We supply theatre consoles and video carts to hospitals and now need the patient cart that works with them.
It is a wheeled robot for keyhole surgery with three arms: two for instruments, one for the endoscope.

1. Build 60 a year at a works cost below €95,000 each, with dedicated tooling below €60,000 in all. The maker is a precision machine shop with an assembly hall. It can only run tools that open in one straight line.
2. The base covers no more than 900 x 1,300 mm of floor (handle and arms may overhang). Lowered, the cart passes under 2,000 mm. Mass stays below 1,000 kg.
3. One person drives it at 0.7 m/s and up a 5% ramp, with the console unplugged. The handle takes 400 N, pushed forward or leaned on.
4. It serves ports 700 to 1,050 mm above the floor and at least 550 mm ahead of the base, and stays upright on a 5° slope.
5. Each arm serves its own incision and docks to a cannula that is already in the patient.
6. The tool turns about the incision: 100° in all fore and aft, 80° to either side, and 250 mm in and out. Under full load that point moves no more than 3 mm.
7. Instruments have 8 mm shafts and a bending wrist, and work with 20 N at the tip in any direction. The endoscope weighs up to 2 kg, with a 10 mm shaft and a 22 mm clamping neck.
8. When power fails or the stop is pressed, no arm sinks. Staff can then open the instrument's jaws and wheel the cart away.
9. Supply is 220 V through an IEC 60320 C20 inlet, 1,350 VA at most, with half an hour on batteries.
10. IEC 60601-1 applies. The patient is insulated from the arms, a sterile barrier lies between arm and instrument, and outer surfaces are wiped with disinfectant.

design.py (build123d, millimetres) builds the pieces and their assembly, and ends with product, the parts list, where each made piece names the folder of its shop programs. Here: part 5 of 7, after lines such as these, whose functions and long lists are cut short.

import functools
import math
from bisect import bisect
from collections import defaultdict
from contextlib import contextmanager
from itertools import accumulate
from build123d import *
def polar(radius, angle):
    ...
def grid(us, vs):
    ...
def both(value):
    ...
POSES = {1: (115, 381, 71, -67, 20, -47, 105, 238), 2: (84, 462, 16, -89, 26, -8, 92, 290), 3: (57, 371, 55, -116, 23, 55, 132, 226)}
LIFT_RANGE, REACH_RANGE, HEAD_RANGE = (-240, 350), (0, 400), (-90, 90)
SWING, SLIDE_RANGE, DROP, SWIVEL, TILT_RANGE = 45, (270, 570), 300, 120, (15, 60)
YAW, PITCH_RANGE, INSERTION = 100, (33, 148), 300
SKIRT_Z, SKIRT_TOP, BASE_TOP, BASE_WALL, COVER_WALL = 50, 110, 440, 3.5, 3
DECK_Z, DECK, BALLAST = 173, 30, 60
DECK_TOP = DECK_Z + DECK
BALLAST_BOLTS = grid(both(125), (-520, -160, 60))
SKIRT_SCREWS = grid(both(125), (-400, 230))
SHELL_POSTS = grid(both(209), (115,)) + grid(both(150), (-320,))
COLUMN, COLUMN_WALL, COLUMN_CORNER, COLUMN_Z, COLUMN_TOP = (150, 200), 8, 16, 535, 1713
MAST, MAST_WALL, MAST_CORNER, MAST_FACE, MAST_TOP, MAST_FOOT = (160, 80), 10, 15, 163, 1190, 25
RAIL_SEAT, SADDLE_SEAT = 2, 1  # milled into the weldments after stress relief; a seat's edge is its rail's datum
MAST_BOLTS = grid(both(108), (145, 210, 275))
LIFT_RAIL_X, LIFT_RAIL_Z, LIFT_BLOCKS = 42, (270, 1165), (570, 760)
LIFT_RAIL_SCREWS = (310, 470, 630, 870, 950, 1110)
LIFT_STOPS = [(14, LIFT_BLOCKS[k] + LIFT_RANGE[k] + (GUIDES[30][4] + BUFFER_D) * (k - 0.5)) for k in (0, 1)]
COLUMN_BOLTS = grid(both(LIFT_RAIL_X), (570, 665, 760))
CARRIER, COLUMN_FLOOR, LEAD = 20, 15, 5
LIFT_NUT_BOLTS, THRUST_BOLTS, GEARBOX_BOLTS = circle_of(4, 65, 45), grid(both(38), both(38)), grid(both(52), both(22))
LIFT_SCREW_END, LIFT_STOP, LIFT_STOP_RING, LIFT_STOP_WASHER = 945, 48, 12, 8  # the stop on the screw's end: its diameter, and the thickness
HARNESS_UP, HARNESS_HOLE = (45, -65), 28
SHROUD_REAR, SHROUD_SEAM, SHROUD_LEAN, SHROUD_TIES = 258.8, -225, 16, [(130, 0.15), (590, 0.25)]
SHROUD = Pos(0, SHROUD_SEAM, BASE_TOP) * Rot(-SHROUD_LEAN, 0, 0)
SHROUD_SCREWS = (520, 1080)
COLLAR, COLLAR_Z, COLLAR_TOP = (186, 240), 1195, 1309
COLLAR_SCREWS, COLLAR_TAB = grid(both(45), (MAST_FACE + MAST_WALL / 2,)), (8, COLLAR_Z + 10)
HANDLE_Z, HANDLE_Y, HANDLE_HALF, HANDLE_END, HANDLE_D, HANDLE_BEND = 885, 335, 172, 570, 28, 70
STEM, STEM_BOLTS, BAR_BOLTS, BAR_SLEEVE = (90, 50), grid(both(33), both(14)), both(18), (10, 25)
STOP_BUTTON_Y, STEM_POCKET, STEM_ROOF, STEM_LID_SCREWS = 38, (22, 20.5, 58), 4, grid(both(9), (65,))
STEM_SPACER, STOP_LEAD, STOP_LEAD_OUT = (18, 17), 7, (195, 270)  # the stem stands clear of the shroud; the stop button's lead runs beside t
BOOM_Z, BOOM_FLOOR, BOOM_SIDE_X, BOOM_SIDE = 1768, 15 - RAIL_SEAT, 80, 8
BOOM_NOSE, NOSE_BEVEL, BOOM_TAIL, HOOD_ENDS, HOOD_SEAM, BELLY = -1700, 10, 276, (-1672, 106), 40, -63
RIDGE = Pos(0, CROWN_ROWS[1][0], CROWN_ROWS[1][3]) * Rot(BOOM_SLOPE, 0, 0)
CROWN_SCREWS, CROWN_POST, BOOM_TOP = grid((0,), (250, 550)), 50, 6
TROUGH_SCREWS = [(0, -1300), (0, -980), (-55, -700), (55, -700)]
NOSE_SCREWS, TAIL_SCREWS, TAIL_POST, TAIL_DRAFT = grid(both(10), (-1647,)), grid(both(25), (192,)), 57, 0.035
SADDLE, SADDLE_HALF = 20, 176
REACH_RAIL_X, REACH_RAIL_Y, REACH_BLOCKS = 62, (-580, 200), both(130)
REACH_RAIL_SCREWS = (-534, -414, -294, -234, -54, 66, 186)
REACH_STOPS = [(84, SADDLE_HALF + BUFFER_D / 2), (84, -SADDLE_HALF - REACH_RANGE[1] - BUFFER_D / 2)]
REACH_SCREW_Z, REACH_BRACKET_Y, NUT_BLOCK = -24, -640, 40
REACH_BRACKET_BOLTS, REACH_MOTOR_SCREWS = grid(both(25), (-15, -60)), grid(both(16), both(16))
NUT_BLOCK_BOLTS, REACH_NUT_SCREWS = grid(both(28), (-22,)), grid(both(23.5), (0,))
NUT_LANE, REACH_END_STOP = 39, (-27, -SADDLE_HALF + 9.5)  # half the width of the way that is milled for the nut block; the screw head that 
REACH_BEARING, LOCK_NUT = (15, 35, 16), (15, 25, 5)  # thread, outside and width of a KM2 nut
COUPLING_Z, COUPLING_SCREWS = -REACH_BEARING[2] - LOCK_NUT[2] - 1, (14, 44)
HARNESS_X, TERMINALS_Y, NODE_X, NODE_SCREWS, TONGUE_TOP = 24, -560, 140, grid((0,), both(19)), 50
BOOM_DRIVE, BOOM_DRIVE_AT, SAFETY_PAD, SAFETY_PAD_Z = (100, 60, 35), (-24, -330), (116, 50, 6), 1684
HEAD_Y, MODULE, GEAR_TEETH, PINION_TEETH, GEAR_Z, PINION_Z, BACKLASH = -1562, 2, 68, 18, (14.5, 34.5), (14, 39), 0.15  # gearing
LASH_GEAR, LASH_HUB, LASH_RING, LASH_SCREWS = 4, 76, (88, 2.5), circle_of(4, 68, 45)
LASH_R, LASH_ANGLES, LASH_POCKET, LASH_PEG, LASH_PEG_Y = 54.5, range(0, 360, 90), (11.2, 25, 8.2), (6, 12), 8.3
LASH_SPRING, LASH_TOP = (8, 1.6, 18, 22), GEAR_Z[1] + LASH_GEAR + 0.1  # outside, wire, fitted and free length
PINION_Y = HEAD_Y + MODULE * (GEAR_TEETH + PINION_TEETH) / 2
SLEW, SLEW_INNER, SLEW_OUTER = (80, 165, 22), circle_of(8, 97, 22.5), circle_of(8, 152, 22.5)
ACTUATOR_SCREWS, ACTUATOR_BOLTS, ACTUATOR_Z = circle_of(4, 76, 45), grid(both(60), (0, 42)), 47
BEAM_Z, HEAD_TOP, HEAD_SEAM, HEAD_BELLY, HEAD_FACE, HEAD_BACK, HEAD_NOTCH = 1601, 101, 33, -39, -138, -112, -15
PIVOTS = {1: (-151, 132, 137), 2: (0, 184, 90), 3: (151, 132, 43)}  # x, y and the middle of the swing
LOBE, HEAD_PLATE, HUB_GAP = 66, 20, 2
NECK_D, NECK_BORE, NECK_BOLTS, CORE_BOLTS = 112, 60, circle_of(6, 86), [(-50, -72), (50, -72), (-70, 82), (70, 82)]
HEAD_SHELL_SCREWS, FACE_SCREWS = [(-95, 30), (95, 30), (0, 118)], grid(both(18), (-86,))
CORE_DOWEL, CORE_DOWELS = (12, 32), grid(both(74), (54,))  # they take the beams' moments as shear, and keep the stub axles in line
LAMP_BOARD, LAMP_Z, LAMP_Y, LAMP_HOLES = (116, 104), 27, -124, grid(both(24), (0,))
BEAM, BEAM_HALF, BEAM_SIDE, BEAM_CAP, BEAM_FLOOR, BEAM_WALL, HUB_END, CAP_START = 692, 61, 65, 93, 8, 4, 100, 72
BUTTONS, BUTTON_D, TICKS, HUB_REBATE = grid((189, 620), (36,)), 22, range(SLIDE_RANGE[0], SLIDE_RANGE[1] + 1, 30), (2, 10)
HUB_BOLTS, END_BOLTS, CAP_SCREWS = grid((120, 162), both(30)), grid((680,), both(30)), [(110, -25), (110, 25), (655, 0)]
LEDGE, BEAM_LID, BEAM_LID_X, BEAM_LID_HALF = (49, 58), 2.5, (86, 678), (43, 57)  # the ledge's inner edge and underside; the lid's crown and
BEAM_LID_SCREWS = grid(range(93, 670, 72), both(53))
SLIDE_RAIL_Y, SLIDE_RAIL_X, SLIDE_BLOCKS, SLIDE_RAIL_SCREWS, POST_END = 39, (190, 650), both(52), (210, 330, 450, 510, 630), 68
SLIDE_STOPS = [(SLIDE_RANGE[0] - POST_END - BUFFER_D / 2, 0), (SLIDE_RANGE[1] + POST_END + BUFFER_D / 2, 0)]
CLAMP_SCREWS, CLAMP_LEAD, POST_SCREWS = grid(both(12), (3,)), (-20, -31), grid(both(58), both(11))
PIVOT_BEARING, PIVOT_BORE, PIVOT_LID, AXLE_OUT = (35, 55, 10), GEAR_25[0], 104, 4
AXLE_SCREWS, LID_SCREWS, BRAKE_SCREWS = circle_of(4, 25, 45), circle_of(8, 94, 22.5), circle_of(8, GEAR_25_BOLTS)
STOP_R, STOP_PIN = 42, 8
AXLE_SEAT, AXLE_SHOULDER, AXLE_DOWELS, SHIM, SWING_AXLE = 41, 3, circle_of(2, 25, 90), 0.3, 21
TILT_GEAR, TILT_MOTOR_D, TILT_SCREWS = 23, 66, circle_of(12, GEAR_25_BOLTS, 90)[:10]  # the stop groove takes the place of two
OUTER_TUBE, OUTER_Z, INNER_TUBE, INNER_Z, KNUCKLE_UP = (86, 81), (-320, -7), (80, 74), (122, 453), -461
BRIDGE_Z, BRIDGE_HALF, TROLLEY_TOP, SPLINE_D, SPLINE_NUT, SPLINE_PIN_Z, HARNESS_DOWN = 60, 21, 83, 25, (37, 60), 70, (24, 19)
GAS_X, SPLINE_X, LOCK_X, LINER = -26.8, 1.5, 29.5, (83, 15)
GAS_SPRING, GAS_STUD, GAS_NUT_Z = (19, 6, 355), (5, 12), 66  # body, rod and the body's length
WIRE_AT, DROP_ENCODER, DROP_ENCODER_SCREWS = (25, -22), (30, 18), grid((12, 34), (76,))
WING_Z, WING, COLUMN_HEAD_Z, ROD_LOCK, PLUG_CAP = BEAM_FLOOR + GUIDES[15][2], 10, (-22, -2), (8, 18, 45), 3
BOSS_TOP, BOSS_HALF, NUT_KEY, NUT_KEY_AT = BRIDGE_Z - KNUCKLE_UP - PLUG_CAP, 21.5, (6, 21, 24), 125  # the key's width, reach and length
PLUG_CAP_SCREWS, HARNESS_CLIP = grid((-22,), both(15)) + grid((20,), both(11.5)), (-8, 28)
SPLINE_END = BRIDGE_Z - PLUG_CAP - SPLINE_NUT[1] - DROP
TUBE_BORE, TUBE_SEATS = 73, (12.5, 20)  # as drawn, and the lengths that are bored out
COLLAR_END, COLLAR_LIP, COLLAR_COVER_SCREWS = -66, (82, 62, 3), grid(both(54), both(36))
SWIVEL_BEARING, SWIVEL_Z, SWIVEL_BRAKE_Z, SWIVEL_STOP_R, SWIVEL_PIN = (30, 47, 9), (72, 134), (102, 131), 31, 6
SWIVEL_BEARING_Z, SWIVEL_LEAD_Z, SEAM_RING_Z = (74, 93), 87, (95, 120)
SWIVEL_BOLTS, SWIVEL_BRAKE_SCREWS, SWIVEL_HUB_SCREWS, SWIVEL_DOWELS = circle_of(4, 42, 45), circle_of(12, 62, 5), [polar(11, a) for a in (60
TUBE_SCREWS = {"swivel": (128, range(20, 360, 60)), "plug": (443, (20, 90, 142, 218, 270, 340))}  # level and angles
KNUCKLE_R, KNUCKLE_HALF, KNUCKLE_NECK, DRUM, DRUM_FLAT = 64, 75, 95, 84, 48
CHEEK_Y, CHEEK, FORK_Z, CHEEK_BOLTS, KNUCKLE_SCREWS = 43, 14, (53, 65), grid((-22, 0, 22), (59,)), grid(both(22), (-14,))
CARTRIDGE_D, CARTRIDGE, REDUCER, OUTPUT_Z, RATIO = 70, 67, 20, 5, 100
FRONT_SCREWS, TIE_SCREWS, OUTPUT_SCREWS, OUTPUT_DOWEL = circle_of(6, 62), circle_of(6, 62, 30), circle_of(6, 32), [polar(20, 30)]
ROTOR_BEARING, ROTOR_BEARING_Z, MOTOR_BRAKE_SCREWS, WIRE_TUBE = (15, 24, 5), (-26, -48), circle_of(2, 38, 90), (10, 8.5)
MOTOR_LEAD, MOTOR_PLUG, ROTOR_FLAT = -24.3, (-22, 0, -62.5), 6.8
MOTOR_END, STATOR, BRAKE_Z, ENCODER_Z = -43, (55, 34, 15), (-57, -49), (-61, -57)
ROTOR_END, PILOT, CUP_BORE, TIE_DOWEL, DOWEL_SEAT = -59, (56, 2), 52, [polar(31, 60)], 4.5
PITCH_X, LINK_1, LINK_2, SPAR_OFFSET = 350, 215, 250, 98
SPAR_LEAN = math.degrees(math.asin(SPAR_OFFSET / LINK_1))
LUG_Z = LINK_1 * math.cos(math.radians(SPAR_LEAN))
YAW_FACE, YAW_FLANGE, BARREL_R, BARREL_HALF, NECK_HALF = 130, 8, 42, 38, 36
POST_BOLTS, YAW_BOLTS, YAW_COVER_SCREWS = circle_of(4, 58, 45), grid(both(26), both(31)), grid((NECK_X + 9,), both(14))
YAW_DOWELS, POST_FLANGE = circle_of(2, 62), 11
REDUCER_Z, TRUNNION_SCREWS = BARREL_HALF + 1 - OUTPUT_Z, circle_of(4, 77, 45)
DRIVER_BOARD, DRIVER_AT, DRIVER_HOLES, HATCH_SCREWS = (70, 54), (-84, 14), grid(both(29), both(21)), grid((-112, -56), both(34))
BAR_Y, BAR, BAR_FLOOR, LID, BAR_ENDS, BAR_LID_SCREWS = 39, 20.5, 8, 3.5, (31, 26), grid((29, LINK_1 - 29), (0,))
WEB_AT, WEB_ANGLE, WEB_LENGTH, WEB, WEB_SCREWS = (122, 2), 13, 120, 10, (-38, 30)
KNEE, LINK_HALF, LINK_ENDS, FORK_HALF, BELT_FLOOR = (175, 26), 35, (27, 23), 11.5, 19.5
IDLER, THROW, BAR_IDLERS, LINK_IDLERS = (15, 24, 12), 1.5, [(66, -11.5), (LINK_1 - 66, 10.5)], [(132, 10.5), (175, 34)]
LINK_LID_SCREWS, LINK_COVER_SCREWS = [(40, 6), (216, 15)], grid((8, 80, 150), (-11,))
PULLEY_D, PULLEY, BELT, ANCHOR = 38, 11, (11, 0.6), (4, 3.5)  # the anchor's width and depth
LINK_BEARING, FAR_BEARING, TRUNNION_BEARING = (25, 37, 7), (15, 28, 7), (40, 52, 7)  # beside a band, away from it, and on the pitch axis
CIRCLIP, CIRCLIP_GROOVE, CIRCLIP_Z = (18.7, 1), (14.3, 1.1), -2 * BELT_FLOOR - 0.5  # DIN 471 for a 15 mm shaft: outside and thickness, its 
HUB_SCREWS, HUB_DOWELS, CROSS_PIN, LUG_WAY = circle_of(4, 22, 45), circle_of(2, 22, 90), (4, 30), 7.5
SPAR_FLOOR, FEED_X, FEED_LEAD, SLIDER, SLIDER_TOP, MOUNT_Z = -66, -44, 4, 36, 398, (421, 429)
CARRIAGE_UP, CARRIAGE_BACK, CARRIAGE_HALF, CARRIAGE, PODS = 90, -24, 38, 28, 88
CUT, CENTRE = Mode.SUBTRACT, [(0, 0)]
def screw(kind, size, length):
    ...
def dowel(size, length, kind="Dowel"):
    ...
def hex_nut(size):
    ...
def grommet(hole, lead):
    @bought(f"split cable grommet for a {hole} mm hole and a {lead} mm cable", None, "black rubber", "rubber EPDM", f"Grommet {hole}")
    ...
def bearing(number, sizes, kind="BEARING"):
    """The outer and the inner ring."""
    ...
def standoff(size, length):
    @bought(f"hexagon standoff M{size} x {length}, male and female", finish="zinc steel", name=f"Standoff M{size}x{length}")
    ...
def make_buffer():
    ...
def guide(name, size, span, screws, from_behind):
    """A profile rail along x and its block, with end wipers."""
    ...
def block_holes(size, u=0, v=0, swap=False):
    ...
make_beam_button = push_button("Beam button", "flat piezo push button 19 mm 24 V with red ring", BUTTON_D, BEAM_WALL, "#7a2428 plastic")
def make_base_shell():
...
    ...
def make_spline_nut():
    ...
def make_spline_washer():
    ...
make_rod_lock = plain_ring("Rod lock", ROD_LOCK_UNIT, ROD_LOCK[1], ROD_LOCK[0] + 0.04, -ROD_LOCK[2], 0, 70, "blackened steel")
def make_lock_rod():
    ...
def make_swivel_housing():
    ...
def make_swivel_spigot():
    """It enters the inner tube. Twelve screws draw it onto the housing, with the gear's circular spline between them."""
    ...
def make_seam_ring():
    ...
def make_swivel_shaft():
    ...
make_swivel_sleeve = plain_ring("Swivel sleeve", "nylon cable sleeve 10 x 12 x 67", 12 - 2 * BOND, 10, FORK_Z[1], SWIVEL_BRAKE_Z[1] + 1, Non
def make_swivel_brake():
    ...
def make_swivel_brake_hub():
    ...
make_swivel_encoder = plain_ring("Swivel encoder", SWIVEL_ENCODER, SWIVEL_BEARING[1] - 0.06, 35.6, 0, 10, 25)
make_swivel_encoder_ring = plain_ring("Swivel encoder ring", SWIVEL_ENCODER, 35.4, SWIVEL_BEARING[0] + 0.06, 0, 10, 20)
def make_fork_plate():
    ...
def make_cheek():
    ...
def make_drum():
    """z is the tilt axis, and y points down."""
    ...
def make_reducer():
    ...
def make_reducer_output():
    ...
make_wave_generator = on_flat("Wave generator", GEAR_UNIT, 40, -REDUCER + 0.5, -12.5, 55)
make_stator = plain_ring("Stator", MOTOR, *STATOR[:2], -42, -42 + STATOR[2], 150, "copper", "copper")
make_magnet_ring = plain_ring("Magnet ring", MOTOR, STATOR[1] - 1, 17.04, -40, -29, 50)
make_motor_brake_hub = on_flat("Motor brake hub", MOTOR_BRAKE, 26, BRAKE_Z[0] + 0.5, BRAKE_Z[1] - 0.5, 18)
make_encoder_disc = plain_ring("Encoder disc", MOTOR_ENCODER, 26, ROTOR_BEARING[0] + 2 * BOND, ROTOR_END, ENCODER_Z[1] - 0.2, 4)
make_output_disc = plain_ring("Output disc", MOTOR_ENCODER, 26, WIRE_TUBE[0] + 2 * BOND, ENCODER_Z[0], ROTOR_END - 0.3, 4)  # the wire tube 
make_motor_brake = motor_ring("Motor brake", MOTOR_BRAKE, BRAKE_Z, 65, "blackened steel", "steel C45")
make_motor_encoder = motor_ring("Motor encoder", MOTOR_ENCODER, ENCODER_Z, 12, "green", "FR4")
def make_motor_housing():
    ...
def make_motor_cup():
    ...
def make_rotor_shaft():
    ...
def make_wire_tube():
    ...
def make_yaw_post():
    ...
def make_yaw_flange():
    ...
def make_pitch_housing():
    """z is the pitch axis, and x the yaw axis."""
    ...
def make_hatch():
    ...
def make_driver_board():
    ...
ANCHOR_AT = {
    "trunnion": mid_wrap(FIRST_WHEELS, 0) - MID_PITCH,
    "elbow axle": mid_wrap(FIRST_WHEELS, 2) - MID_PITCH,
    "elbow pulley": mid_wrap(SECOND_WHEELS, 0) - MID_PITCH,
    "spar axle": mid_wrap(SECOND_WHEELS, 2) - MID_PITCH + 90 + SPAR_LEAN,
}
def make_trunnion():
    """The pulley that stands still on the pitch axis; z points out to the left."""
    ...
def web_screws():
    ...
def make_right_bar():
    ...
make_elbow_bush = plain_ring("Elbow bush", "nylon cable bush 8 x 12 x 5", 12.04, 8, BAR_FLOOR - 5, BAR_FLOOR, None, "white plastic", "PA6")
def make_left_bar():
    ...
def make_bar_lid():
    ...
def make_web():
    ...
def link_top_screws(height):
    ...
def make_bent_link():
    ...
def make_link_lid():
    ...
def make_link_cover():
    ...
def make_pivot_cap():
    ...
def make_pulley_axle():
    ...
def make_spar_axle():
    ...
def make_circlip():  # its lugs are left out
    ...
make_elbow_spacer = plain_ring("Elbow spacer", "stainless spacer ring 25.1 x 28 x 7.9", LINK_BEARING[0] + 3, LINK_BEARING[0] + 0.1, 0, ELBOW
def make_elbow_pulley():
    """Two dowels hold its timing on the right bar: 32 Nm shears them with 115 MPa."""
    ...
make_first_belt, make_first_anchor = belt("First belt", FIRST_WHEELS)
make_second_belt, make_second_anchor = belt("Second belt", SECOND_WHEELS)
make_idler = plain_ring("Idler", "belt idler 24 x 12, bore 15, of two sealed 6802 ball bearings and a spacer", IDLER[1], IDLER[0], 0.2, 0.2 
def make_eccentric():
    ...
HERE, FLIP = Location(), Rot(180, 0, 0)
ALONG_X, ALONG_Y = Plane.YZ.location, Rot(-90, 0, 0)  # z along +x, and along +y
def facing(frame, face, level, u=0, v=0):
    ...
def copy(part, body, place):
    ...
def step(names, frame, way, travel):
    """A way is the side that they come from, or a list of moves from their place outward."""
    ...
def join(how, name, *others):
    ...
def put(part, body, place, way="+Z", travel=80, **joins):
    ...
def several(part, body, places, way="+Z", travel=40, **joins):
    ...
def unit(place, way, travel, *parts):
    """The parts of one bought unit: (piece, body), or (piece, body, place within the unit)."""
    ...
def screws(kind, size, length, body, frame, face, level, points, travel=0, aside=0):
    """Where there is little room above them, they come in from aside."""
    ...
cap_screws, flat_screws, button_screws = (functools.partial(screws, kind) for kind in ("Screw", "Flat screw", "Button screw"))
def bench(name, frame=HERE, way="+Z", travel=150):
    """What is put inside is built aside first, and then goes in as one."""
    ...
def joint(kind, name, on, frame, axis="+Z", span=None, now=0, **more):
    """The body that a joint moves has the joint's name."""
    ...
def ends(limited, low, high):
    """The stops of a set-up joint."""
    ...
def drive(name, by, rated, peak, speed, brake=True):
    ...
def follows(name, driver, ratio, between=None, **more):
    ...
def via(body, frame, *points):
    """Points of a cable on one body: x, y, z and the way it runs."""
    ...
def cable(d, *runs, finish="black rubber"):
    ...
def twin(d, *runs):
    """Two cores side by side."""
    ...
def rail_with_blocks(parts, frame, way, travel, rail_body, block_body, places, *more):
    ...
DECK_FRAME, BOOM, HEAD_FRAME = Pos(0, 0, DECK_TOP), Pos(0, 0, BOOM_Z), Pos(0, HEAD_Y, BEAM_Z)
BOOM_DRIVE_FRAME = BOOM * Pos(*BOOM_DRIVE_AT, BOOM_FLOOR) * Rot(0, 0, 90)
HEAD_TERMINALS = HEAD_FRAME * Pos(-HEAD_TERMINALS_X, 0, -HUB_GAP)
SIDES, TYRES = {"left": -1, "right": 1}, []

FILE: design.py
def lift():
    motor = unit(Pos(0, 0, DECK_Z), "-Z", 100, (make_lift_motor, "base"), (make_lift_motor_output, "lift screw"))
    cap_screws(8, 25, "base", HERE, "-Z", DECK_Z - 10, GEARBOX_BOLTS)
    put(make_upper_ballast, "base", Pos(0, 0, DECK_Z - BALLAST), "-Z", 150)
    put(make_lower_ballast, "base", Pos(0, 0, DECK_Z - 2 * BALLAST), "-Z", 150)
    cap_screws(12, 110, "base", DECK_FRAME, "+Z", 0, BALLAST_BOLTS)
    _, sleeve = unit(DECK_FRAME, "+Z", 60, (make_thrust_housing, "base"), (make_thrust_sleeve, "lift screw"))
    cap_screws(8, 30, "base", DECK_FRAME, "+Z", 15, THRUST_BOLTS)
    floor = Pos(0, 0, COLUMN_Z - COLUMN_FLOOR)
    spindle, nut = unit(HERE, "+Z", 160, (make_lift_screw, "lift screw"), (make_lift_nut, "lift", floor))
    join("press", spindle, sleeve, motor[1])
    end = Pos(0, 0, LIFT_SCREW_END)
    with bench("lift stop", travel=30):
        washer = put(make_lift_stop_washer, "lift screw", end)
        put(make_lift_stop_ring, "lift screw", end, "-Z", 20, glue=washer)
    cap_screws(10, 25, "lift screw", end, "+Z", LIFT_STOP_WASHER, CENTRE)

    with bench("mast", travel=60):
        foot = put(make_mast_foot, "base", DECK_FRAME)
        mast = put(make_mast, "base", HERE, weld=foot)
        for place in (facing(HERE, "+Y", MAST_FACE + MAST[1], STOP_LEAD, HANDLE_Z), facing(HERE, "-X", -MAST[0] / 2, *STOP_LEAD_OUT)):
            put(grommet(7, 4), "base", place, press=mast)
        for x in both(LIFT_RAIL_X):
            frame = Plane((x, MAST_FACE + RAIL_SEAT, 0), (0, 0, 1), (0, -1, 0)).location
            rail_with_blocks(guide("Lift", 30, LIFT_RAIL_Z, LIFT_RAIL_SCREWS, False), frame, "+Z", 50, "base", "lift", LIFT_BLOCKS)
            cap_screws(8, 25, "base", frame, "+Z", 16, grid(LIFT_RAIL_SCREWS, (0,)))
        several(make_buffer, "base", [facing(HERE, "-Y", MAST_FACE, *p) for p in LIFT_STOPS])
        carrier = Pos(0, COLUMN[1] / 2, 0)
        put(make_carrier, "lift", carrier, "-Y")
        cap_screws(8, 20, "lift", carrier, "-Y", 9, [p for x in both(LIFT_RAIL_X) for z in LIFT_BLOCKS for p in block_holes(30, x, z)])
    cap_screws(12, 50, "base", DECK_FRAME, "+Z", MAST_FOOT, MAST_BOLTS)

    with bench("column", travel=700):
        column = put(make_column, "lift", HERE)
        below = put(make_column_floor, "lift", Pos(0, 0, COLUMN_Z), "-Z", weld=column)
        above = put(make_saddle, "lift", Pos(0, 0, COLUMN_TOP), weld=column)
        put(make_safety_pad, "lift", Pos(0, COLUMN[1] / 2, SAFETY_PAD_Z) * ALONG_Y, travel=20, glue=column)
        put(grommet(HARNESS_HOLE, 12), "lift", facing(floor, "-Z", 0, *HARNESS_UP), press=below)
        put(grommet(HARNESS_HOLE, 12), "lift", Pos(HARNESS_X, 0, COLUMN_TOP + SADDLE), press=above)
    cap_screws(8, 25, "lift", floor, "-Z", -12, LIFT_NUT_BOLTS)
    cap_screws(10, 25, "lift", HERE, "-Y", COLUMN[1] / 2 - COLUMN_WALL, COLUMN_BOLTS)
    joint("slide", "lift", "base", Pos(0, MAST_FACE - 20, LIFT_BLOCKS[0]), span=LIFT_RANGE)
    joint("hinge", "lift screw", "base", DECK_FRAME)
    follows("lift screw", "lift", -360 / LEAD, (spindle, nut), unit=True)
    drive("lift", motor, 5000, 12000, 30)


def cart_covers():
    put(make_collar_rear, "base", HERE, "+Y", 220)
    cap_screws(4, 16, "base", HERE, "+Z", COLLAR_Z + 3, COLLAR_SCREWS)
    flanks = list(zip(("-X", "+X"), SIDES.values()))
    with bench("collar front", HERE, "-Y"):
        front = put(make_collar_front, "base", HERE)
        for face, side in flanks:
            put(make_insert, "base", facing(HERE, face, side * (COLLAR[0] / 2 - 3.3), *COLLAR_TAB), travel=10, press=front)
    for face, side in flanks:
        button_screws(3, 8, "base", HERE, face, side * COLLAR[0] / 2, [COLLAR_TAB])
    back = MAST_FACE + MAST[1]
    several(standoff(4, 12), "base", [facing(HERE, "+Y", back, *p) for p in grid(both(25), SHROUD_SCREWS)])
    for side, part in zip(SIDES.values(), (make_shroud_left, make_shroud_right)):
        with bench(part.name.lower(), HERE, "+X" if side > 0 else "-X", 230):
            put(part, "base", SHROUD)
            for tie in shroud_ties(side):
                put(make_shroud_tie, "base", tie, "-Z", 30)
                button_screws(4, 8, "base", tie, "+Z", COVER_WALL + 0.15, [(0, -14 * side)])
        button_screws(4, 10, "base", HERE, "+Y", SHROUD_REAR - 0.55, grid((25 * side,), SHROUD_SCREWS))
    put(make_shroud_front, "base", SHROUD, [(0, -200, 0)])
    for side in SIDES.values():
        for tie in shroud_ties(side):
            button_screws(4, 8, "base", tie, "+Z", COVER_WALL + 0.15, [(0, 14 * side)])

    put(make_skirt, "base", HERE, "-Z", 130)
    button_screws(6, 12, "base", HERE, "-Z", SKIRT_Z, SKIRT_SCREWS)
    several(standoff(4, BASE_TOP - BASE_WALL - DECK_TOP), "base", [DECK_FRAME * Pos(*p) for p in SHELL_POSTS])
    base_shell = put(make_base_shell, "base", HERE, travel=1700)
    button_screws(4, 10, "base", HERE, "+Z", BASE_TOP, SHELL_POSTS)
    put(make_foot_ring, "base", Pos(0, 0, BASE_TOP), travel=1400, rests=base_shell)  # with it raised, the shell unscrews and lifts 400 for the electrics

    frame = Pos(0, back, HANDLE_Z)
    several(make_stem_spacer, "base", [facing(frame, "+Y", 0, *p) for p in STEM_BOLTS])
    stem = put(make_handle_stem, "base", frame, "+Y")
    cap_screws(8, 60, "base", frame, "+Y", 52, STEM_BOLTS)
    put(make_stop_contacts, "base", frame * Pos(0, STOP_BUTTON_Y, STEM[1] / 2), "-Z")
    put(make_stop_button, "base", frame * Pos(0, STOP_BUTTON_Y, STEM[1] / 2))
    put(make_stem_lid, "base", frame * Pos(0, 0, -STEM[1] / 2), "-Z", 20)
    button_screws(3, 8, "base", frame, "-Z", -STEM[1] / 2 - 2, STEM_LID_SCREWS)
    frame = Pos(0, HANDLE_Y, HANDLE_Z)
    put(make_lead_bush, "base", facing(frame, "+Y", 3.5 - HANDLE_D / 2), travel=40, glue=stem)
    bar = put(make_handle_bar, "base", frame, "+Y")
    seat = -math.sqrt((HANDLE_D / 2 - 3) ** 2 - (BAR_SLEEVE[0] / 2) ** 2)
    several(make_bar_sleeve, "base", [facing(frame, "+Y", seat, x, 0) for x in BAR_BOLTS])
    cap_screws(6, 40, "base", frame, "+Y", seat + BAR_SLEEVE[1], grid(BAR_BOLTS, (0,)))
    several(make_grip, "base", [facing(frame, "+Y", HANDLE_END - HANDLE_Y, x, 0) for x in both(HANDLE_HALF)], travel=150, press=bar)


def boom():
    with bench("boom", travel=120):
        floor = put(make_boom_floor, "reach", BOOM)
        sides = [put(make_boom_side, "reach", BOOM * Pos(x, 0, 0) * ALONG_X, "+Y", weld=floor) for x in (-BOOM_SIDE_X - BOOM_SIDE, BOOM_SIDE_X)]
        top = BOOM * RIDGE * Pos(0, 0, -CROWN_POST - COVER_WALL)
        join("weld", put(make_boom_top, "reach", top), *sides)
        for x in both(REACH_RAIL_X):
            frame = BOOM * Plane((x, 0, 0), (0, 1, 0), (0, 0, -1)).location
            rail_with_blocks(guide("Reach", 25, REACH_RAIL_Y, REACH_RAIL_SCREWS, False), frame, "+Z", 50, "reach", "lift", REACH_BLOCKS)
            cap_screws(6, 25, "reach", frame, "+Z", 12, grid(REACH_RAIL_SCREWS, (0,)))
        several(make_buffer, "reach", [facing(BOOM, "-Z", -RAIL_SEAT, *p) for p in REACH_STOPS])
        cap_screws(8, 12, "reach", BOOM, "-Z", 0, [REACH_END_STOP])

        bracket, block_frame = BOOM * Pos(0, REACH_BRACKET_Y, REACH_SCREW_Z), BOOM * Pos(0, -SADDLE_HALF, REACH_SCREW_Z)
        axis, motor_face = bracket * ALONG_Y, bracket * Pos(0, -80, 0) * ALONG_Y
        with bench("reach drive", way="-Z"):
            seat = put(make_reach_bracket, "reach", bracket)
            outer, inner = unit(axis * Pos(0, 0, -REACH_BEARING[2]), "+Z", 30, *zip(bearing("3202 sealed 15 x 35 x 16", REACH_BEARING, "double-row angular-contact bearing"), ("reach", "reach screw")))
            spindle, nut = unit(axis, "+Z", 60, (make_reach_screw, "reach screw"), (make_reach_nut, "lift", Pos(0, 0, -REACH_BRACKET_Y - SADDLE_HALF - NUT_BLOCK)))
            put(make_lock_nut, "reach screw", axis * Pos(0, 0, -REACH_BEARING[2]) * FLIP)
            coupling = axis * Pos(0, 0, COUPLING_Z) * FLIP
            put(make_coupling, "reach screw", coupling)
            motor = unit(motor_face, "-Z", 50, (make_reach_motor, "reach"), (make_reach_motor_shaft, "reach screw"))
            cap_screws(3, 12, "reach", bracket, "-Y", -86, REACH_MOTOR_SCREWS)
            for z, shaft in zip(COUPLING_SCREWS, (12, 8)):
                screws("Set screw", 4, 6, "reach screw", coupling, "-Y", -shaft / 2 - 6, [(0, z)], 30)
            put(make_nut_block, "lift", block_frame, "+Y", 120)
            cap_screws(6, 20, "lift", block_frame, "-Y", -NUT_BLOCK - 10, REACH_NUT_SCREWS)
        cap_screws(6, 40, "reach", bracket, "-Z", -4, REACH_BRACKET_BOLTS)
        join("glue", outer, seat), join("press", inner, spindle)

        terminals = BOOM * Pos(0, TERMINALS_Y, BOOM_FLOOR)
        put(make_terminals, "reach", terminals, travel=200)
        cap_screws(3, 25, "reach", terminals, "+Z", 20, NODE_SCREWS)

        put(electric_box("Boom drive", "two-axis servo drive 36 V 15 A with brake outputs, safety input and safe torque off", 400, BOOM_DRIVE), "reach", BOOM_DRIVE_FRAME, travel=200)
        cap_screws(4, 10, "reach", BOOM_DRIVE_FRAME, "+Z", 2, ears(BOOM_DRIVE))
        slew = BOOM * Pos(0, HEAD_Y, 0)
        unit(slew, "-Z", 40, (make_slew_outer, "reach"), (make_slew_inner, "head"))
        cap_screws(6, 35, "reach", slew, "+Z", BOOM_FLOOR, SLEW_OUTER)
        several(standoff(4, CROWN_POST), "reach", [top * Pos(*p) for p in CROWN_SCREWS])
        several(standoff(4, -BELLY - COVER_WALL - RAIL_SEAT), "reach", [facing(BOOM, "-Z", -RAIL_SEAT, *p) for p in TROUGH_SCREWS])
    cap_screws(6, 20, "lift", HERE, "-Z", COLUMN_TOP + 6.5, [p for x in both(REACH_RAIL_X) for y in REACH_BLOCKS for p in block_holes(25, x, y)], 120)
    cap_screws(6, 40, "lift", block_frame, "-Y", 12 - NUT_BLOCK, NUT_BLOCK_BOLTS, 55, 120)
    trough = BOOM * Pos(0, 0, -0.1)
    put(make_boom_trough, "reach", trough, [(0, 0, -140), (0, -260, 0)])
    button_screws(4, 10, "reach", trough, "-Z", BELLY, TROUGH_SCREWS)
    joint("slide", "reach", "lift", BOOM, "+Y", REACH_RANGE)
    joint("hinge", "reach screw", "reach", axis)
    follows("reach screw", "reach", 360 / LEAD, (spindle, nut), unit=True)
    drive("reach", motor, 500, 1400, 40)


def head_drive():
    slew, frame = BOOM * Pos(0, HEAD_Y, 0), BOOM * Pos(0, PINION_Y, 0)
    gear = put(make_head_gear, "head", slew)
    cap_screws(6, 60, "head", slew, "+Z", GEAR_Z[1] - 6.5, SLEW_INNER)
    for angle in LASH_ANGLES:
        seat = facing(slew * Rot(0, 0, angle), "+Y", -LASH_POCKET[1] / 2, LASH_R, GEAR_Z[1] - LASH_POCKET[2] + LASH_SPRING[0] / 2)
        step([copy(make_lash_spring, "head", seat)], slew, "+Z", 15)
    taken_up = lambda teeth, play: Rot(0, 0, math.degrees(play / (MODULE * teeth / 2)))
    lash, meshed = slew * Pos(0, 0, GEAR_Z[1]) * taken_up(GEAR_TEETH, 2 * BACKLASH), taken_up(PINION_TEETH, -BACKLASH)
    with bench("lash gear", travel=30):
        plate = put(make_lash_gear, "head", lash)
        several(dowel(*LASH_PEG), "head", [lash * Pos(*p, LASH_GEAR - LASH_PEG[1]) for p in lash_pegs()], "-Z", 15, press=plate)
    put(make_lash_ring, "head", slew * Pos(0, 0, LASH_TOP), travel=20)
    flat_screws(3, 8, "head", slew, "+Z", LASH_TOP + LASH_RING[1], LASH_SCREWS)
    with bench("head drive", travel=120):
        put(make_actuator_bracket, "reach", frame)
        motor = unit(frame, "+Z", 60, (make_head_actuator, "reach"), (make_head_actuator_shaft, "pinion", meshed))
        flat_screws(6, 20, "reach", frame, "-Z", ACTUATOR_Z - 8, ACTUATOR_SCREWS)
        pinion = put(make_head_pinion, "pinion", frame * meshed, "-Z", press=motor[1])
        put(make_pinion_washer, "pinion", frame * Pos(0, 0, PINION_Z[0]), "-Z")
        cap_screws(6, 12, "pinion", frame, "-Z", PINION_Z[0] - 3, CENTRE)
    cap_screws(8, 30, "reach", frame, "+Z", ACTUATOR_Z - 15, ACTUATOR_BOLTS)
    put(make_boom_nose, "reach", BOOM, "-Y")
    cap_screws(4, 16, "reach", BOOM, "+Z", BOOM_FLOOR + 5, NOSE_SCREWS)
    several(standoff(4, TAIL_POST - RAIL_SEAT), "reach", [facing(BOOM, "-Z", -RAIL_SEAT, *p) for p in TAIL_SCREWS], travel=20)
    put(make_boom_tail, "reach", BOOM, "+Y", 220)
    button_screws(4, 10, "reach", BOOM, "-Z", -TAIL_POST - 2.8, TAIL_SCREWS)
    put(make_boom_crown, "reach", BOOM, travel=180)
    button_screws(4, 10, "reach", BOOM * RIDGE, "+Z", 0, CROWN_SCREWS)
    joint("hinge", "head", "reach", slew * Pos(0, 0, -SLEW[2] / 2), span=HEAD_RANGE)
    joint("hinge", "pinion", "reach", frame * Pos(0, 0, ACTUATOR_Z))
    follows("pinion", "head", -GEAR_TEETH / PINION_TEETH, (pinion, gear))
    drive("head", motor, 250, 480, 10)


def core_dowels(frame, plate):
    several(dowel(*CORE_DOWEL), "head", [frame * Pos(*p, -CORE_DOWEL[1] / 2) for p in CORE_DOWELS], "-Z", 20, press=plate)


def head():
    lower, upper = HEAD_FRAME * Pos(0, 0, -HUB_GAP) * Rot(0, 180, 0), HEAD_FRAME * Pos(0, 0, BEAM_SIDE + HUB_GAP)
    with bench("head", way="-Z", travel=120):
        plate = put(make_head_plate, "head", lower)
        pins = {n: put(dowel(STOP_PIN, 24, "Stop pin"), "head", HEAD_FRAME * Pos(x, y, -19) * Pos(*polar(-STOP_R, middle)), press=plate) for n, (x, y, middle) in PIVOTS.items()}
        several(dowel(5, 16), "head", [HEAD_FRAME * Pos(*p, -12) for x, y, _ in PIVOTS.values() for p in swing_dowels(x, y)], travel=20, press=plate)
        core_dowels(lower, plate)
        put(make_terminals, "head", HEAD_TERMINALS)
        cap_screws(3, 25, "head", HEAD_TERMINALS, "+Z", 20, NODE_SCREWS)
        put(make_head_core, "head", HEAD_FRAME * Pos(0, 0, -HUB_GAP))
        cap_screws(8, 35, "head", lower, "+Z", HEAD_PLATE, CORE_BOLTS)
        for n in PIVOTS:
            beam(n, pins[n])
            cap_screws(5, 50, "head", HEAD_FRAME * Pos(*PIVOTS[n][:2]), "-Z", PLATE_UNDER, AXLE_SCREWS)
        with bench("head lid"):
            core_dowels(upper, put(make_head_plate, "head", upper))
            put(make_head_neck, "head", upper * Pos(0, 0, HEAD_PLATE))
            cap_screws(8, 35, "head", upper, "-Z", 0, NECK_BOLTS)
        cap_screws(8, 35, "head", upper, "+Z", HEAD_PLATE, CORE_BOLTS)
        cap_screws(5, 25, "head", upper, "+Z", HEAD_PLATE, [p for x, y, _ in PIVOTS.values() for p in moved(AXLE_SCREWS, x, y)])

        with bench("head face", way="-Y", travel=80):
            face = put(make_head_face, "head", HEAD_FRAME)
            put(make_light_ring, "head", HEAD_FRAME * Pos(0, HEAD_FACE + 3, 0) * Plane.XZ.location, glue=face)
            board = HEAD_FRAME * Pos(0, LAMP_Y + 1.6, LAMP_Z) * Plane.XZ.location
            several(make_insert, "head", [facing(board, "-Z", 1.6, *p) for p in LAMP_HOLES], press=face)
            put(make_lamp_board, "head", board, [(0, 0, -20), (0, 30, 0), (0, 0, -40)])
            cap_screws(3, 6, "head", board, "-Z", 0, LAMP_HOLES)
        cap_screws(3, 14, "head", HEAD_FRAME, "-Z", PLATE_UNDER - 8, FACE_SCREWS)
        for frame, part, face, outside, gap in ((upper, make_head_top, "+Z", HEAD_TOP, HEAD_TOP - PLATE_TOP), (lower, make_head_belly, "-Z", HEAD_BELLY, PLATE_UNDER - HEAD_BELLY)):
            several(standoff(3, gap - COVER_WALL), "head", [frame * Pos(*p, HEAD_PLATE) for p in HEAD_SHELL_SCREWS])
            cover = put(part, "head", HEAD_FRAME, face, 130)
            flat_screws(3, 8, "head", HEAD_FRAME, face, outside, HEAD_SHELL_SCREWS)
        frame = HEAD_FRAME * Pos(0, 0, HEAD_BELLY)
        with bench("laser", way="-Z", travel=60):
            cap = put(make_laser_cap, "head", frame)
            put(make_laser, "head", frame, glue=cap)
        join("glue", cap, cover)


# ---------------------------------------------------------------- the arms


class Frames:
    """Where the links of one arm stand."""

    def __init__(self, n):
        swing, slide, drop, swivel, tilt, yaw, pitch, insertion = POSES[n]
        self.beam = HEAD_FRAME * Pos(*PIVOTS[n][:2]) * Rot(0, 0, swing)
        self.trolley = self.beam * Pos(slide, 0, 0)
        self.drop = self.trolley * Pos(0, 0, KNUCKLE_UP - drop)
        self.fork = self.drop * Rot(0, 0, swivel - swing)
        self.tilt = self.fork * Rot(0, tilt, 0)
        self.yaw = self.tilt * Rot(-yaw, 0, 0)
        self.pitch = self.yaw * Pos(PITCH_X, 0, 0) * Rot(90, 0, 0)
        self.link = self.pitch * Rot(0, 0, pitch)
        self.elbow = self.link * Pos(LINK_1, 0, 0) * Rot(0, 0, -pitch)
        self.spar = self.yaw * Pos(PITCH_X + LINK_2, 0, 0) * Rot(0, 90 - pitch + SPAR_LEAN, 0)
        self.slider = self.spar * Pos(0, 0, SLIDER_TOP - insertion)
        self.carriage = self.slider * Pos(0, 0, CARRIAGE_UP)


def swing_rings():
    return bearing("6907 sealed 35 x 55 x 10", PIVOT_BEARING, "full-complement ball bearing")


def tilt_rings():
    return bearing("71907 sealed 35 x 55 x 10", PIVOT_BEARING, "angular-contact bearing")


def shimmed_lid(part, rings, frame, axle_frame, turning, fixed):
    lid = put(part, turning, frame)
    put(make_shim, turning, frame * Pos(0, 0, -2), "-Z", 20)
    outer, inner = unit(frame * Pos(0, 0, -PIVOT_FLOOR), "-Z", 20, *zip(rings, (turning, fixed)))
    join("press", lid, outer)
    put(make_idle_axle, fixed, axle_frame * FLIP, travel=25, press=inner)


def axle_on_output(part, body, frame, level, output):
    several(dowel(5, 16), body, [frame * Pos(*p, level - 9) for p in AXLE_DOWELS], "-Z", 20, press=output)
    return put(part, body, frame, "-Z", 30)


def swing_pivot(hub, frame, axle_frame, swing):
    """Fills a beam's hub; gives the two halves of its brake."""
    low, top = unit(frame * Pos(0, 0, 2), "+Z", BEAM_SIDE, *zip(swing_rings(), (swing, "head"))), Pos(0, 0, BEAM_SIDE)
    with bench(f"{swing} axle", frame, travel=BEAM_SIDE + 10):
        shimmed_lid(make_pivot_lid, swing_rings(), frame * top, axle_frame * top, swing, "head")
        brake = unit(frame, "-Z", 20, (make_pivot_brake, swing), (make_pivot_brake_hub, "head", frame.inverse() * axle_frame))
        flat_screws(4, 20, swing, frame, "+Z", BEAM_SIDE, BRAKE_SCREWS)
        axle = axle_on_output(make_swing_axle, "head", axle_frame, SWING_AXLE, brake[1])
    flat_screws(4, 12, swing, frame, "+Z", BEAM_SIDE, LID_SCREWS)
    join("press", hub, low[0]), join("press", axle, low[1])
    return brake


def tilt_pivot(drum, frame, axle_frame, tilt, swivel):
    """Fills a knuckle's drum."""
    low, top = unit(frame * Pos(0, 0, 2), "+Z", DRUM, *zip(tilt_rings(), (tilt, swivel))), Pos(0, 0, DRUM)
    with bench(f"{tilt} axle", frame, travel=DRUM + 10):
        actuator = unit(frame * Pos(0, 0, PIVOT_FLOOR), "+Z", DRUM, (make_tilt_actuator, tilt), (make_tilt_output, swivel, frame.inverse() * axle_frame))
        axle = axle_on_output(make_tilt_axle, swivel, axle_frame, PIVOT_FLOOR + AXLE_SHOULDER, actuator[1])
    flat_screws(4, 20, tilt, frame, "-Z", 0, TILT_SCREWS)
    with bench(f"{tilt} lid", frame, travel=30):
        shimmed_lid(make_drum_lid, tilt_rings(), frame * top, axle_frame * top, tilt, swivel)
    flat_screws(4, 12, tilt, frame, "+Z", DRUM, LID_SCREWS)
    join("press", drum, low[0]), join("press", axle, low[1])
    drive(tilt, actuator, 75, 123, 10)

def beam(n, pin):
    f, (swing_now, slide_now, *_), swing, slide = Frames(n), POSES[n], f"swing {n}", f"slide {n}"
    with bench(f"beam {n}"):
        hub = put(make_beam_hub, swing, f.beam)
        brake = swing_pivot(hub, f.beam, HEAD_FRAME * Pos(*PIVOTS[n][:2]) * Rot(0, 0, 90), swing)
        channel = put(make_beam, swing, f.beam, "+X", 100)
        flat_screws(8, 25, swing, f.beam, "-Z", 0, HUB_BOLTS)
        with bench(f"trolley {n}", f.beam, [(0, 0, BEAM_FLOOR - COLUMN_HEAD_Z[1] + 0.5), (BEAM - SLIDE_RAIL_X[0] + 10, 0, 0)]):  # in from the open end, under the ledges
            trolley = put(make_trolley, slide, f.trolley)
            for y in both(SLIDE_RAIL_Y):
                clamp = [(make_slide_clamp, slide, Pos(slide_now, 0, 0))] * (y < 0)
                parts = rail_with_blocks(slide_guide(), f.beam * Pos(0, y, BEAM_FLOOR), "-Z", 40, swing, slide, [slide_now + x for x in SLIDE_BLOCKS], *clamp)
                grip = [parts[-1], parts[0]] if clamp else grip
            cap_screws(4, 14, slide, f.trolley, "+Z", WING_Z + WING, trolley_screws())
            put(make_drop_encoder, slide, f.trolley, "-Y", 30)
            cap_screws(3, 20, slide, f.trolley, "-Y", -BRIDGE_HALF - DROP_ENCODER[1] + 3.5, DROP_ENCODER_SCREWS)
        flat_screws(4, 16, swing, f.beam, "-Z", 0, grid(SLIDE_RAIL_SCREWS, both(SLIDE_RAIL_Y)))
        put(make_beam_end, swing, f.beam, "+X", 40)
        flat_screws(8, 25, swing, f.beam, "-Z", 0, END_BOLTS)
        buffers = several(make_buffer, swing, [f.beam * Pos(*p, BEAM_FLOOR) for p in SLIDE_STOPS], travel=70)
        for face, y in zip(("-Y", "+Y"), both(BEAM_HALF)):
            several(make_beam_button, swing, [facing(f.beam, face, y, *p) for p in BUTTONS], glue=channel)

        drop_column(n, f)
        put(make_beam_node, swing, f.beam * Pos(NODE_X, 0, TONGUE_TOP), travel=30)
        cap_screws(3, 16, swing, f.beam, "+Z", TONGUE_TOP + 10, moved(NODE_SCREWS, NODE_X, 0))
        put(make_beam_lid, swing, f.beam, travel=40)
        cap_screws(3, 8, swing, f.beam, "+Z", BEAM_SIDE + BEAM_LID, BEAM_LID_SCREWS)
        put(make_beam_cap, swing, f.beam, travel=40)
        flat_screws(3, 6, swing, f.beam, "+Z", BEAM_CAP, CAP_SCREWS)
    middle = PIVOTS[n][2]
    ends(joint("hinge", swing, "head", f.beam * Pos(0, 0, BEAM_SIDE / 2), "+Z", (middle - SWING, middle + SWING), swing_now, holds_by=brake), (hub, pin), (hub, pin))
    ends(joint("slide", slide, swing, f.trolley * Pos(0, 0, WING_Z), "+X", SLIDE_RANGE, slide_now, holds_by=grip), *((trolley, buffer) for buffer in buffers))


def drop_column(n, f):
    slide, drop, swivel, trolley = f"slide {n}", f"drop {n}", f"swivel {n}", f"Trolley-{n}"
    plate = put(make_column_head, slide, f.trolley, "-Z")
    cap_screws(8, 25, slide, f.trolley, "-Z", COLUMN_HEAD_Z[0] + 9, POST_SCREWS)
    tube, mouth = put(make_outer_tube, slide, f.trolley, "-Z", glue=plate), f.trolley * Pos(0, 0, OUTER_Z[0])
    put(make_liner, slide, mouth, "-Z", 20, glue=tube)
    put(make_wiper, slide, mouth, "-Z", 20, glue=tube)
    several(standoff(4, COLUMN_HEAD_Z[0] - COLLAR_END - COVER_WALL), slide, [facing(f.trolley, "-Z", COLUMN_HEAD_Z[0], *p) for p in COLLAR_COVER_SCREWS])
    for turn in (0, 180):
        put(make_column_collar, slide, f.trolley * Rot(0, 0, turn), "-Z", 340)
    put(make_collar_lip, slide, f.trolley * Pos(0, 0, COLLAR_END), "-Z", 340)
    button_screws(4, 12, slide, f.trolley, "-Z", COLLAR_END - COLLAR_LIP[2], COLLAR_COVER_SCREWS)

    with bench(f"drop column {n}", way="-Z", travel=420):
        plug, boss = put(make_tube_plug, drop, f.drop), f.trolley.inverse() * f.drop * Pos(0, 0, BOSS_TOP)
        axis, under_plug = f.trolley * Pos(SPLINE_X, 0, 0), INNER_Z[1] - TUBE_SEATS[1]
        spline, nut = unit(axis, "+Z", 400, (make_spline_shaft, slide), (make_spline_nut, drop, boss))
        lock = unit(f.trolley * Pos(LOCK_X, 0, 0), "+Z", 400, (make_lock_rod, slide), (make_rod_lock, drop, boss))
        gas, _ = unit(f.trolley * Pos(GAS_X, 0, 0), "+Z", 400, (make_balancer, drop, boss), (make_balancer_rod, slide, Pos(0, 0, BRIDGE_Z) * FLIP))
        join("glue", plug, nut, lock[1], gas)
        cap = put(make_plug_cap, drop, f.drop * Pos(0, 0, BOSS_TOP), travel=130)
        flat_screws(3, 12, drop, f.drop, "+Z", BOSS_TOP + PLUG_CAP, PLUG_CAP_SCREWS)
        put(make_tie_saddle, drop, facing(f.drop, "-Z", under_plug, *HARNESS_CLIP), travel=10)
        cap_screws(3, 8, drop, f.drop, "-Z", under_plug - 2, [HARNESS_CLIP])
        washer = put(make_spline_washer, slide, axis * Pos(0, 0, SPLINE_END), "-Z")
        flat_screws(6, 18, slide, axis, "-Z", SPLINE_END - 4, CENTRE)
        put(make_wire_stop, drop, f.drop * Pos(*WIRE_AT, under_plug), "-Z")
        cable(0.5, via(slide, f.trolley, (*WIRE_AT, TROLLEY_TOP - 1 - DROP_ENCODER[0], "-Z")), via(drop, f.drop, (*WIRE_AT, under_plug - 5, "-Z")), finish="stainless steel")
        put(make_inner_tube, drop, f.drop, "-Z", 360)

        with bench(f"swivel {n}", way="-Z", travel=40):
            housing = put(make_swivel_housing, drop, f.drop)
            for z, way in zip(SEAM_RING_Z, ("-Z", "+Z")):
                put(make_seam_ring, drop, f.drop * Pos(0, 0, z), way, 40, glue=housing)
            rings = list(zip(bearing("71906 sealed 30 x 47 x 9", SWIVEL_BEARING, "angular-contact bearing"), (drop, swivel)))
            stack = [rings, [(make_swivel_encoder, drop), (make_swivel_encoder_ring, swivel)], rings]
            levels = (SWIVEL_BEARING_Z[0], SWIVEL_BEARING_Z[0] + SWIVEL_BEARING[2], SWIVEL_BEARING_Z[1])
            outers, inners = zip(*(unit(f.drop * Pos(0, 0, z), "+Z", 70, *parts) for z, parts in zip(levels, stack)))
            shaft = put(make_swivel_shaft, swivel, f.fork, "-Z")
            several(dowel(4, 12), swivel, [f.fork * Pos(*p, SWIVEL_BRAKE_Z[0] - 6.5) for p in SWIVEL_DOWELS], press=shaft)
            brake = unit(f.drop, "+Z", 40, (make_swivel_brake, drop), (make_swivel_brake_hub, swivel, f.drop.inverse() * f.fork))
            cap_screws(4, 40, swivel, f.fork, "-Z", FORK_Z[1] + 4.5, SWIVEL_HUB_SCREWS)
            put(make_swivel_spigot, drop, f.drop, travel=30)
            cap_screws(3, 30, drop, f.drop, "+Z", SWIVEL_Z[1], SWIVEL_BRAKE_SCREWS)
            put(make_fork_plate, swivel, f.fork, "-Z")
            flat_screws(6, 18, swivel, f.fork, "-Z", FORK_Z[0], SWIVEL_BOLTS)
            pin = put(dowel(SWIVEL_PIN, 20, "Stop pin"), swivel, f.fork * Pos(SWIVEL_STOP_R, 0, FORK_Z[0] + 2), "-Z", 30, press=shaft)
            put(make_swivel_sleeve, swivel, f.fork, glue=shaft)
            join("press", housing, *outers[::2]), join("press", shaft, *inners[::2]), join("glue", housing, outers[1]), join("glue", shaft, inners[1])
        for end in TUBE_SCREWS:
            for out, at in radial(INNER_TUBE[0] / 2 - 0.32, end):
                put(screw("Flat screw", 4, 8), drop, f.drop * Plane(at, z_dir=out).location, travel=12)
    join("press", put(dowel(8, 40), slide, facing(f.trolley, "+Y", -20, SPLINE_X, SPLINE_PIN_Z), travel=45), trolley, spline)
    put(hex_nut(GAS_STUD[0]), slide, f.trolley * Pos(GAS_X, 0, GAS_NUT_Z), travel=25)
    flat_screws(4, 30, slide, f.trolley, "+Z", TROLLEY_TOP, [(LOCK_X, 0)])
    swing_now, _, drop_now, swivel_now = POSES[n][:4]
    ends(joint("slide", drop, slide, f.drop * Pos(0, 0, BOSS_TOP), "-Z", (0, DROP), drop_now, holds_by=lock), (cap, trolley), (nut, washer))
    ends(joint("hinge", swivel, drop, f.drop * Pos(0, 0, SWIVEL_BEARING_Z[1]), "+Z", (180 - SWIVEL, 180 + SWIVEL), (swivel_now - swing_now) % 360, holds_by=brake), (housing, pin), (housing, pin))


def cartridge(name, frame, output_frame, case, output):
    """Motor, brake, encoders and reducer of a yaw or pitch axis."""
    rotor, rings = f"{name} rotor", bearing("6802", ROTOR_BEARING)
    housing = put(make_motor_housing, case, frame)
    front = unit(frame * Pos(0, 0, ROTOR_BEARING_Z[0]), "-Z", 30, *zip(rings, (case, rotor)))
    motor = unit(frame, "-Z", 30, (make_stator, case), (make_magnet_ring, rotor))
    shaft = put(make_rotor_shaft, rotor, frame, "-Z", 40)
    with bench(f"{name} cup", frame, "-Z", 30):
        cup = put(make_motor_cup, case, frame)
        rear = unit(frame * Pos(0, 0, ROTOR_BEARING_Z[1]), "+Z", 15, *zip(rings, (case, rotor)))
    brake = unit(frame, "-Z", 25, (make_motor_brake, case), (make_motor_brake_hub, rotor))
    encoder = unit(frame, "-Z", 20, (make_motor_encoder, case), (make_encoder_disc, rotor), (make_output_disc, output))
    cap_screws(3, 16, case, frame, "-Z", ENCODER_Z[0], MOTOR_BRAKE_SCREWS)
    put(dowel(3, 32), case, frame * Pos(*TIE_DOWEL[0], MOTOR_END - DOWEL_SEAT), travel=35, press=housing)
    turn = frame.inverse() * output_frame
    _, flange, wave = unit(frame, "+Z", 20, (make_reducer, case), (make_reducer_output, output, turn), (make_wave_generator, rotor))
    join("glue", put(make_wire_tube, output, frame, travel=80), flange, encoder[2])
    put(dowel(3, 10), output, output_frame * Pos(*OUTPUT_DOWEL[0], OUTPUT_Z - 5), travel=12, press=flange)
    join("glue", housing, front[0], motor[0]), join("glue", cup, rear[0]), join("glue", shaft, motor[1], encoder[1], brake[1], wave)
    join("press", shaft, front[1], rear[1])
    twin(1, via(case, frame, (*MOTOR_PLUG, "-X"), (MOTOR_LEAD, 0, ENCODER_Z[1], "+Z"), (MOTOR_LEAD, 0, MOTOR_END + 1, "+Z")))
    joint("hinge", rotor, case, frame * Pos(0, 0, -35))
    follows(rotor, name, -RATIO, (wave, flange), unit=True)
    drive(name, motor, 28, 57, 60)


def knuckle(n, f):
    swivel, tilt, yaw = f"swivel {n}", f"tilt {n}", f"yaw {n}"
    to_drum, to_cartridge = Pos(0, -DRUM / 2, 0) * ALONG_Y, Plane((YAW_FACE + OUTPUT_Z, 0, 0), (0, 0, 1), (-1, 0, 0)).location
    drum_frame, case, post = f.tilt * to_drum, f.yaw * to_cartridge, f.tilt * to_cartridge * Pos(0, 0, YAW_FACE + OUTPUT_Z) * FLIP
    drum = put(make_drum, tilt, drum_frame)
    put(make_yaw_post, tilt, post)
    cap_screws(6, 20, tilt, post, "+Z", DRUM_FLAT + POST_FLANGE, POST_BOLTS)
    with bench(f"yaw cartridge {n}", case, "-Z", 30):
        cartridge(yaw, case, f.tilt * to_cartridge, yaw, tilt)
        flange = case * Pos(0, 0, -CARTRIDGE) * FLIP
        plate = put(make_yaw_flange, yaw, flange)
        put(dowel(3, 12), yaw, case * Pos(*TIE_DOWEL[0], -CARTRIDGE - YAW_FLANGE + 1), "-Z", 15, press=plate)
        several(dowel(4, 12), yaw, [flange * Pos(*p, 1.5) for p in YAW_DOWELS], travel=15, press=plate)
        cap_screws(3, 55, yaw, flange, "+Z", YAW_FLANGE - 5, TIE_SCREWS)
    cap_screws(4, 16, tilt, post, "-Z", YAW_FACE - 8, OUTPUT_SCREWS)
    tilt_pivot(drum, drum_frame, f.fork * to_drum, tilt, swivel)
    for turn in (0, 180):
        frame = f.fork * Rot(0, 0, turn) * Pos(0, CHEEK_Y, 0)
        with bench(f"cheek {n} at {turn}", frame, "+Y", 30):
            cheek = put(make_cheek, swivel, frame)
            if turn:
                pin = put(dowel(STOP_PIN, 18, "Stop pin"), swivel, facing(frame, "-Y", 12, 0, -STOP_R), press=cheek)
        cap_screws(5, 40 if turn else 20, swivel, frame, "+Y", CHEEK, AXLE_SCREWS)
    several(dowel(5, 16), swivel, [facing(frame, "+Y", CHEEK - 18, *p) for p in AXLE_DOWELS], travel=25, press=cheek)
    ends(joint("hinge", tilt, swivel, f.fork, "+Y", TILT_RANGE, POSES[n][4]), (drum, pin), (drum, pin))
    joint("hinge", yaw, tilt, f.yaw * Pos(YAW_FACE + OUTPUT_Z, 0, 0), "-X", both(YAW), POSES[n][5])
    return flange


def pitch_housing(n, f):
    yaw, pitch = f"yaw {n}", f"pitch {n}"
    case = f.pitch * Pos(0, 0, REDUCER_Z)
    put(make_pitch_housing, yaw, f.pitch)
    with bench(f"pitch cartridge {n}", case, "-Z", 90):
        cartridge(pitch, case, f.link * Pos(0, 0, REDUCER_Z), yaw, pitch)
        cap_screws(3, 50, yaw, case, "-Z", 3 - CARTRIDGE, TIE_SCREWS)
    flat_screws(3, 10, yaw, f.pitch, "+Z", BARREL_HALF, FRONT_SCREWS)
    trunnion = put(make_trunnion, yaw, f.pitch * FLIP, travel=20)
    flat_screws(3, 10, yaw, f.pitch, "-Z", -BARREL_HALF, TRUNNION_SCREWS)
    board = f.pitch * Pos(*DRIVER_AT, 0) * Plane.XZ.location
    put(make_driver_board, yaw, board, travel=60)
    cap_screws(3, 6, yaw, board, "+Z", 1.6, DRIVER_HOLES)
    hatch = f.pitch * Pos(0, -NECK_HALF, 0) * Plane.XZ.location
    put(make_hatch, yaw, hatch, travel=20)
    button_screws(3, 8, yaw, hatch, "+Z", 2, HATCH_SCREWS)
    joint("hinge", pitch, yaw, f.pitch, "+Z", PITCH_RANGE, POSES[n][6])
    return trunnion


def tensioners(body, floor, places):
    for p in places:
        put(make_idler, body, floor * Pos(*p), travel=20, glue=put(make_eccentric, body, floor * Pos(*p), travel=20))
    cap_screws(4, 14, body, floor, "+Z", 8, moved(places, THROW, 0))


def band(parts, body, frame, *pulleys):
    """Puts a band on its pulleys, each given by its kind, body and frame."""
    level = frame.inverse()
    turns = [(level * place * Rot(0, 0, ANCHOR_AT[kind]), moving) for kind, moving, place in pulleys]
    return unit(frame, "+Z", 30, (parts[0], body), *((parts[1], moving, Pos(0, 0, -turn.position.Z) * turn) for turn, moving in turns))


def band_rings():
    return bearing("6805 sealed 25 x 37 x 7", LINK_BEARING, "full-complement ball bearing")


def bent_link(n, f):
    pitch, elbow, spar = f"pitch {n}", f"elbow {n}", f"spar {n}"
    lid, last = LINK_HALF - 3, f.spar * Pos(-SPAR_OFFSET, 0, LUG_Z)
    link = put(make_bent_link, elbow, f.elbow)
    seats = [(0, HERE, pitch, band_rings()), (LINK_2, HERE, spar, band_rings()), (LINK_2, FLIP, spar, bearing("6902 sealed 15 x 28 x 7", FAR_BEARING, "ball bearing"))]
    outers, inners = zip(*(unit(f.elbow * Pos(x, 0, 0) * side * Pos(0, 0, BELT_FLOOR - LINK_BEARING[2]), "+Z", 30, *zip(rings, (elbow, body))) for x, side, body, rings in seats))
    tensioners(elbow, f.elbow * Pos(0, 0, BELT_FLOOR), LINK_IDLERS)
    first, second = f.link * Pos(LINK_1, 0, 0), last * Rot(90, 0, 0) * Pos(0, 0, BELT_FLOOR + 0.5)
    fixed = put(make_elbow_pulley, pitch, first, travel=30)
    with bench(f"spar {n}", f.elbow, "+X", 80):
        insertion(n, f, last)
    axle = put(make_spar_axle, spar, second, travel=60)
    put(make_circlip, spar, second * Pos(0, 0, CIRCLIP_Z) * FLIP, travel=20, snap=axle)
    put(dowel(*CROSS_PIN), spar, last * Pos(0, 0, -CROSS_PIN[1] / 2), "-Z", 36, press=f"Lug-{n}")
    plane = f.elbow * Pos(0, 0, BELT_FLOOR + 0.5 + PULLEY / 2)
    strap, *anchors = band((make_second_belt, make_second_anchor), elbow, plane, ("elbow pulley", pitch, first), ("spar axle", spar, second))
    join("glue", fixed, anchors[0]), join("glue", axle, anchors[1])
    for face, z in (("+Z", lid), ("-Z", -LINK_HALF)):
        plate = put(make_link_lid, elbow, f.elbow * Pos(0, 0, z), face, 20)
        button_screws(3, 8, elbow, f.elbow, face, math.copysign(LINK_HALF, z), LINK_LID_SCREWS)
        put(make_pivot_cap, elbow, facing(f.elbow, face, math.copysign(LINK_HALF, z), LINK_2, 0), travel=10, press=plate)
    join("glue", link, *outers), join("press", fixed, inners[0]), join("press", axle, *inners[1:])
    joint("hinge", elbow, pitch, f.elbow)
    joint("hinge", spar, elbow, f.elbow * Pos(LINK_2, 0, 0))
    follows(spar, elbow, -1, (axle, fixed), belt=strap)
    return link


def parallelogram(n, f, trunnion):
    yaw, pitch, elbow = f"yaw {n}", f"pitch {n}", f"elbow {n}"
    right, left = f.link * Pos(0, 0, BAR_Y), f.link * FLIP * Pos(0, 0, BAR_Y)
    with bench(f"right bar {n}", right, "+Z", 90):
        with bench(f"bent link {n}"):
            link = bent_link(n, f)
        bar = put(make_right_bar, pitch, right, travel=20)
        put(make_elbow_bush, pitch, right * Pos(LINK_1, 0, 0), travel=25, press=bar)
        several(dowel(4, 12), pitch, [right * Pos(*p, -6) for p in moved(HUB_DOWELS, LINK_1, 0)], travel=30, press=bar)
        cap_screws(4, 16, pitch, right, "+Z", BAR_FLOOR, moved(HUB_SCREWS, LINK_1, 0))
        put(make_web, pitch, f.link * Pos(*WEB_AT) * Rot(0, 0, WEB_ANGLE), "-Z", 90)
        flat_screws(5, 20, pitch, right, "+Z", BAR_FLOOR, web_screws())
    cap_screws(4, 16, pitch, right, "+Z", BAR_FLOOR, OUTPUT_SCREWS)
    put(make_elbow_spacer, elbow, f.elbow * FLIP * Pos(0, 0, LINK_HALF - 3), travel=20)
    with bench(f"left bar {n}", left, "+Z", 30):
        bar = put(make_left_bar, pitch, left)
        near = unit(left, "-Z", 15, *zip(bearing("6808 sealed 40 x 52 x 7", TRUNNION_BEARING, "ball bearing"), (pitch, yaw)))
        far = unit(left * Pos(LINK_1, 0, BAR_FLOOR - LINK_BEARING[2]), "+Z", 25, *zip(band_rings(), (pitch, elbow)))
    flat_screws(5, 20, pitch, left, "+Z", BAR_FLOOR, [(x, -y) for x, y in web_screws()])
    second = f.elbow * FLIP * Pos(0, 0, BAR_Y + BAR_FLOOR + 0.5)
    axle = put(make_pulley_axle, elbow, second, travel=60)
    put(dowel(*CROSS_PIN), elbow, facing(f.elbow, "+Y", -CROSS_PIN[1] / 2, 0, 20 - BAR_Y - BAR_FLOOR - 0.5), travel=60, press=link)
    put(make_link_cover, elbow, f.elbow, "+Y", 30)
    out, _, places = link_top_screws(2)
    several(screw("Flat screw", 3, 8), elbow, [f.elbow * Plane(p, z_dir=out).location for p in places], travel=12)
    tensioners(pitch, left * Pos(0, 0, BAR_FLOOR), BAR_IDLERS)
    plane = left * Pos(0, 0, BAR_FLOOR + 0.5 + PULLEY / 2)
    strap, *anchors = band((make_first_belt, make_first_anchor), pitch, plane, ("trunnion", yaw, f.pitch * FLIP), ("elbow axle", elbow, second))
    join("glue", trunnion, anchors[0]), join("glue", axle, anchors[1])
    for frame in (right, left):
        put(make_bar_lid, pitch, frame * Pos(0, 0, BAR), travel=10)
        flat_screws(3, 10, pitch, frame, "+Z", BAR + LID, BAR_LID_SCREWS)
    join("glue", bar, near[0], far[0]), join("press", near[1], trunnion), join("press", far[1], axle)
    follows(elbow, pitch, -1, (axle, trunnion), belt=strap)
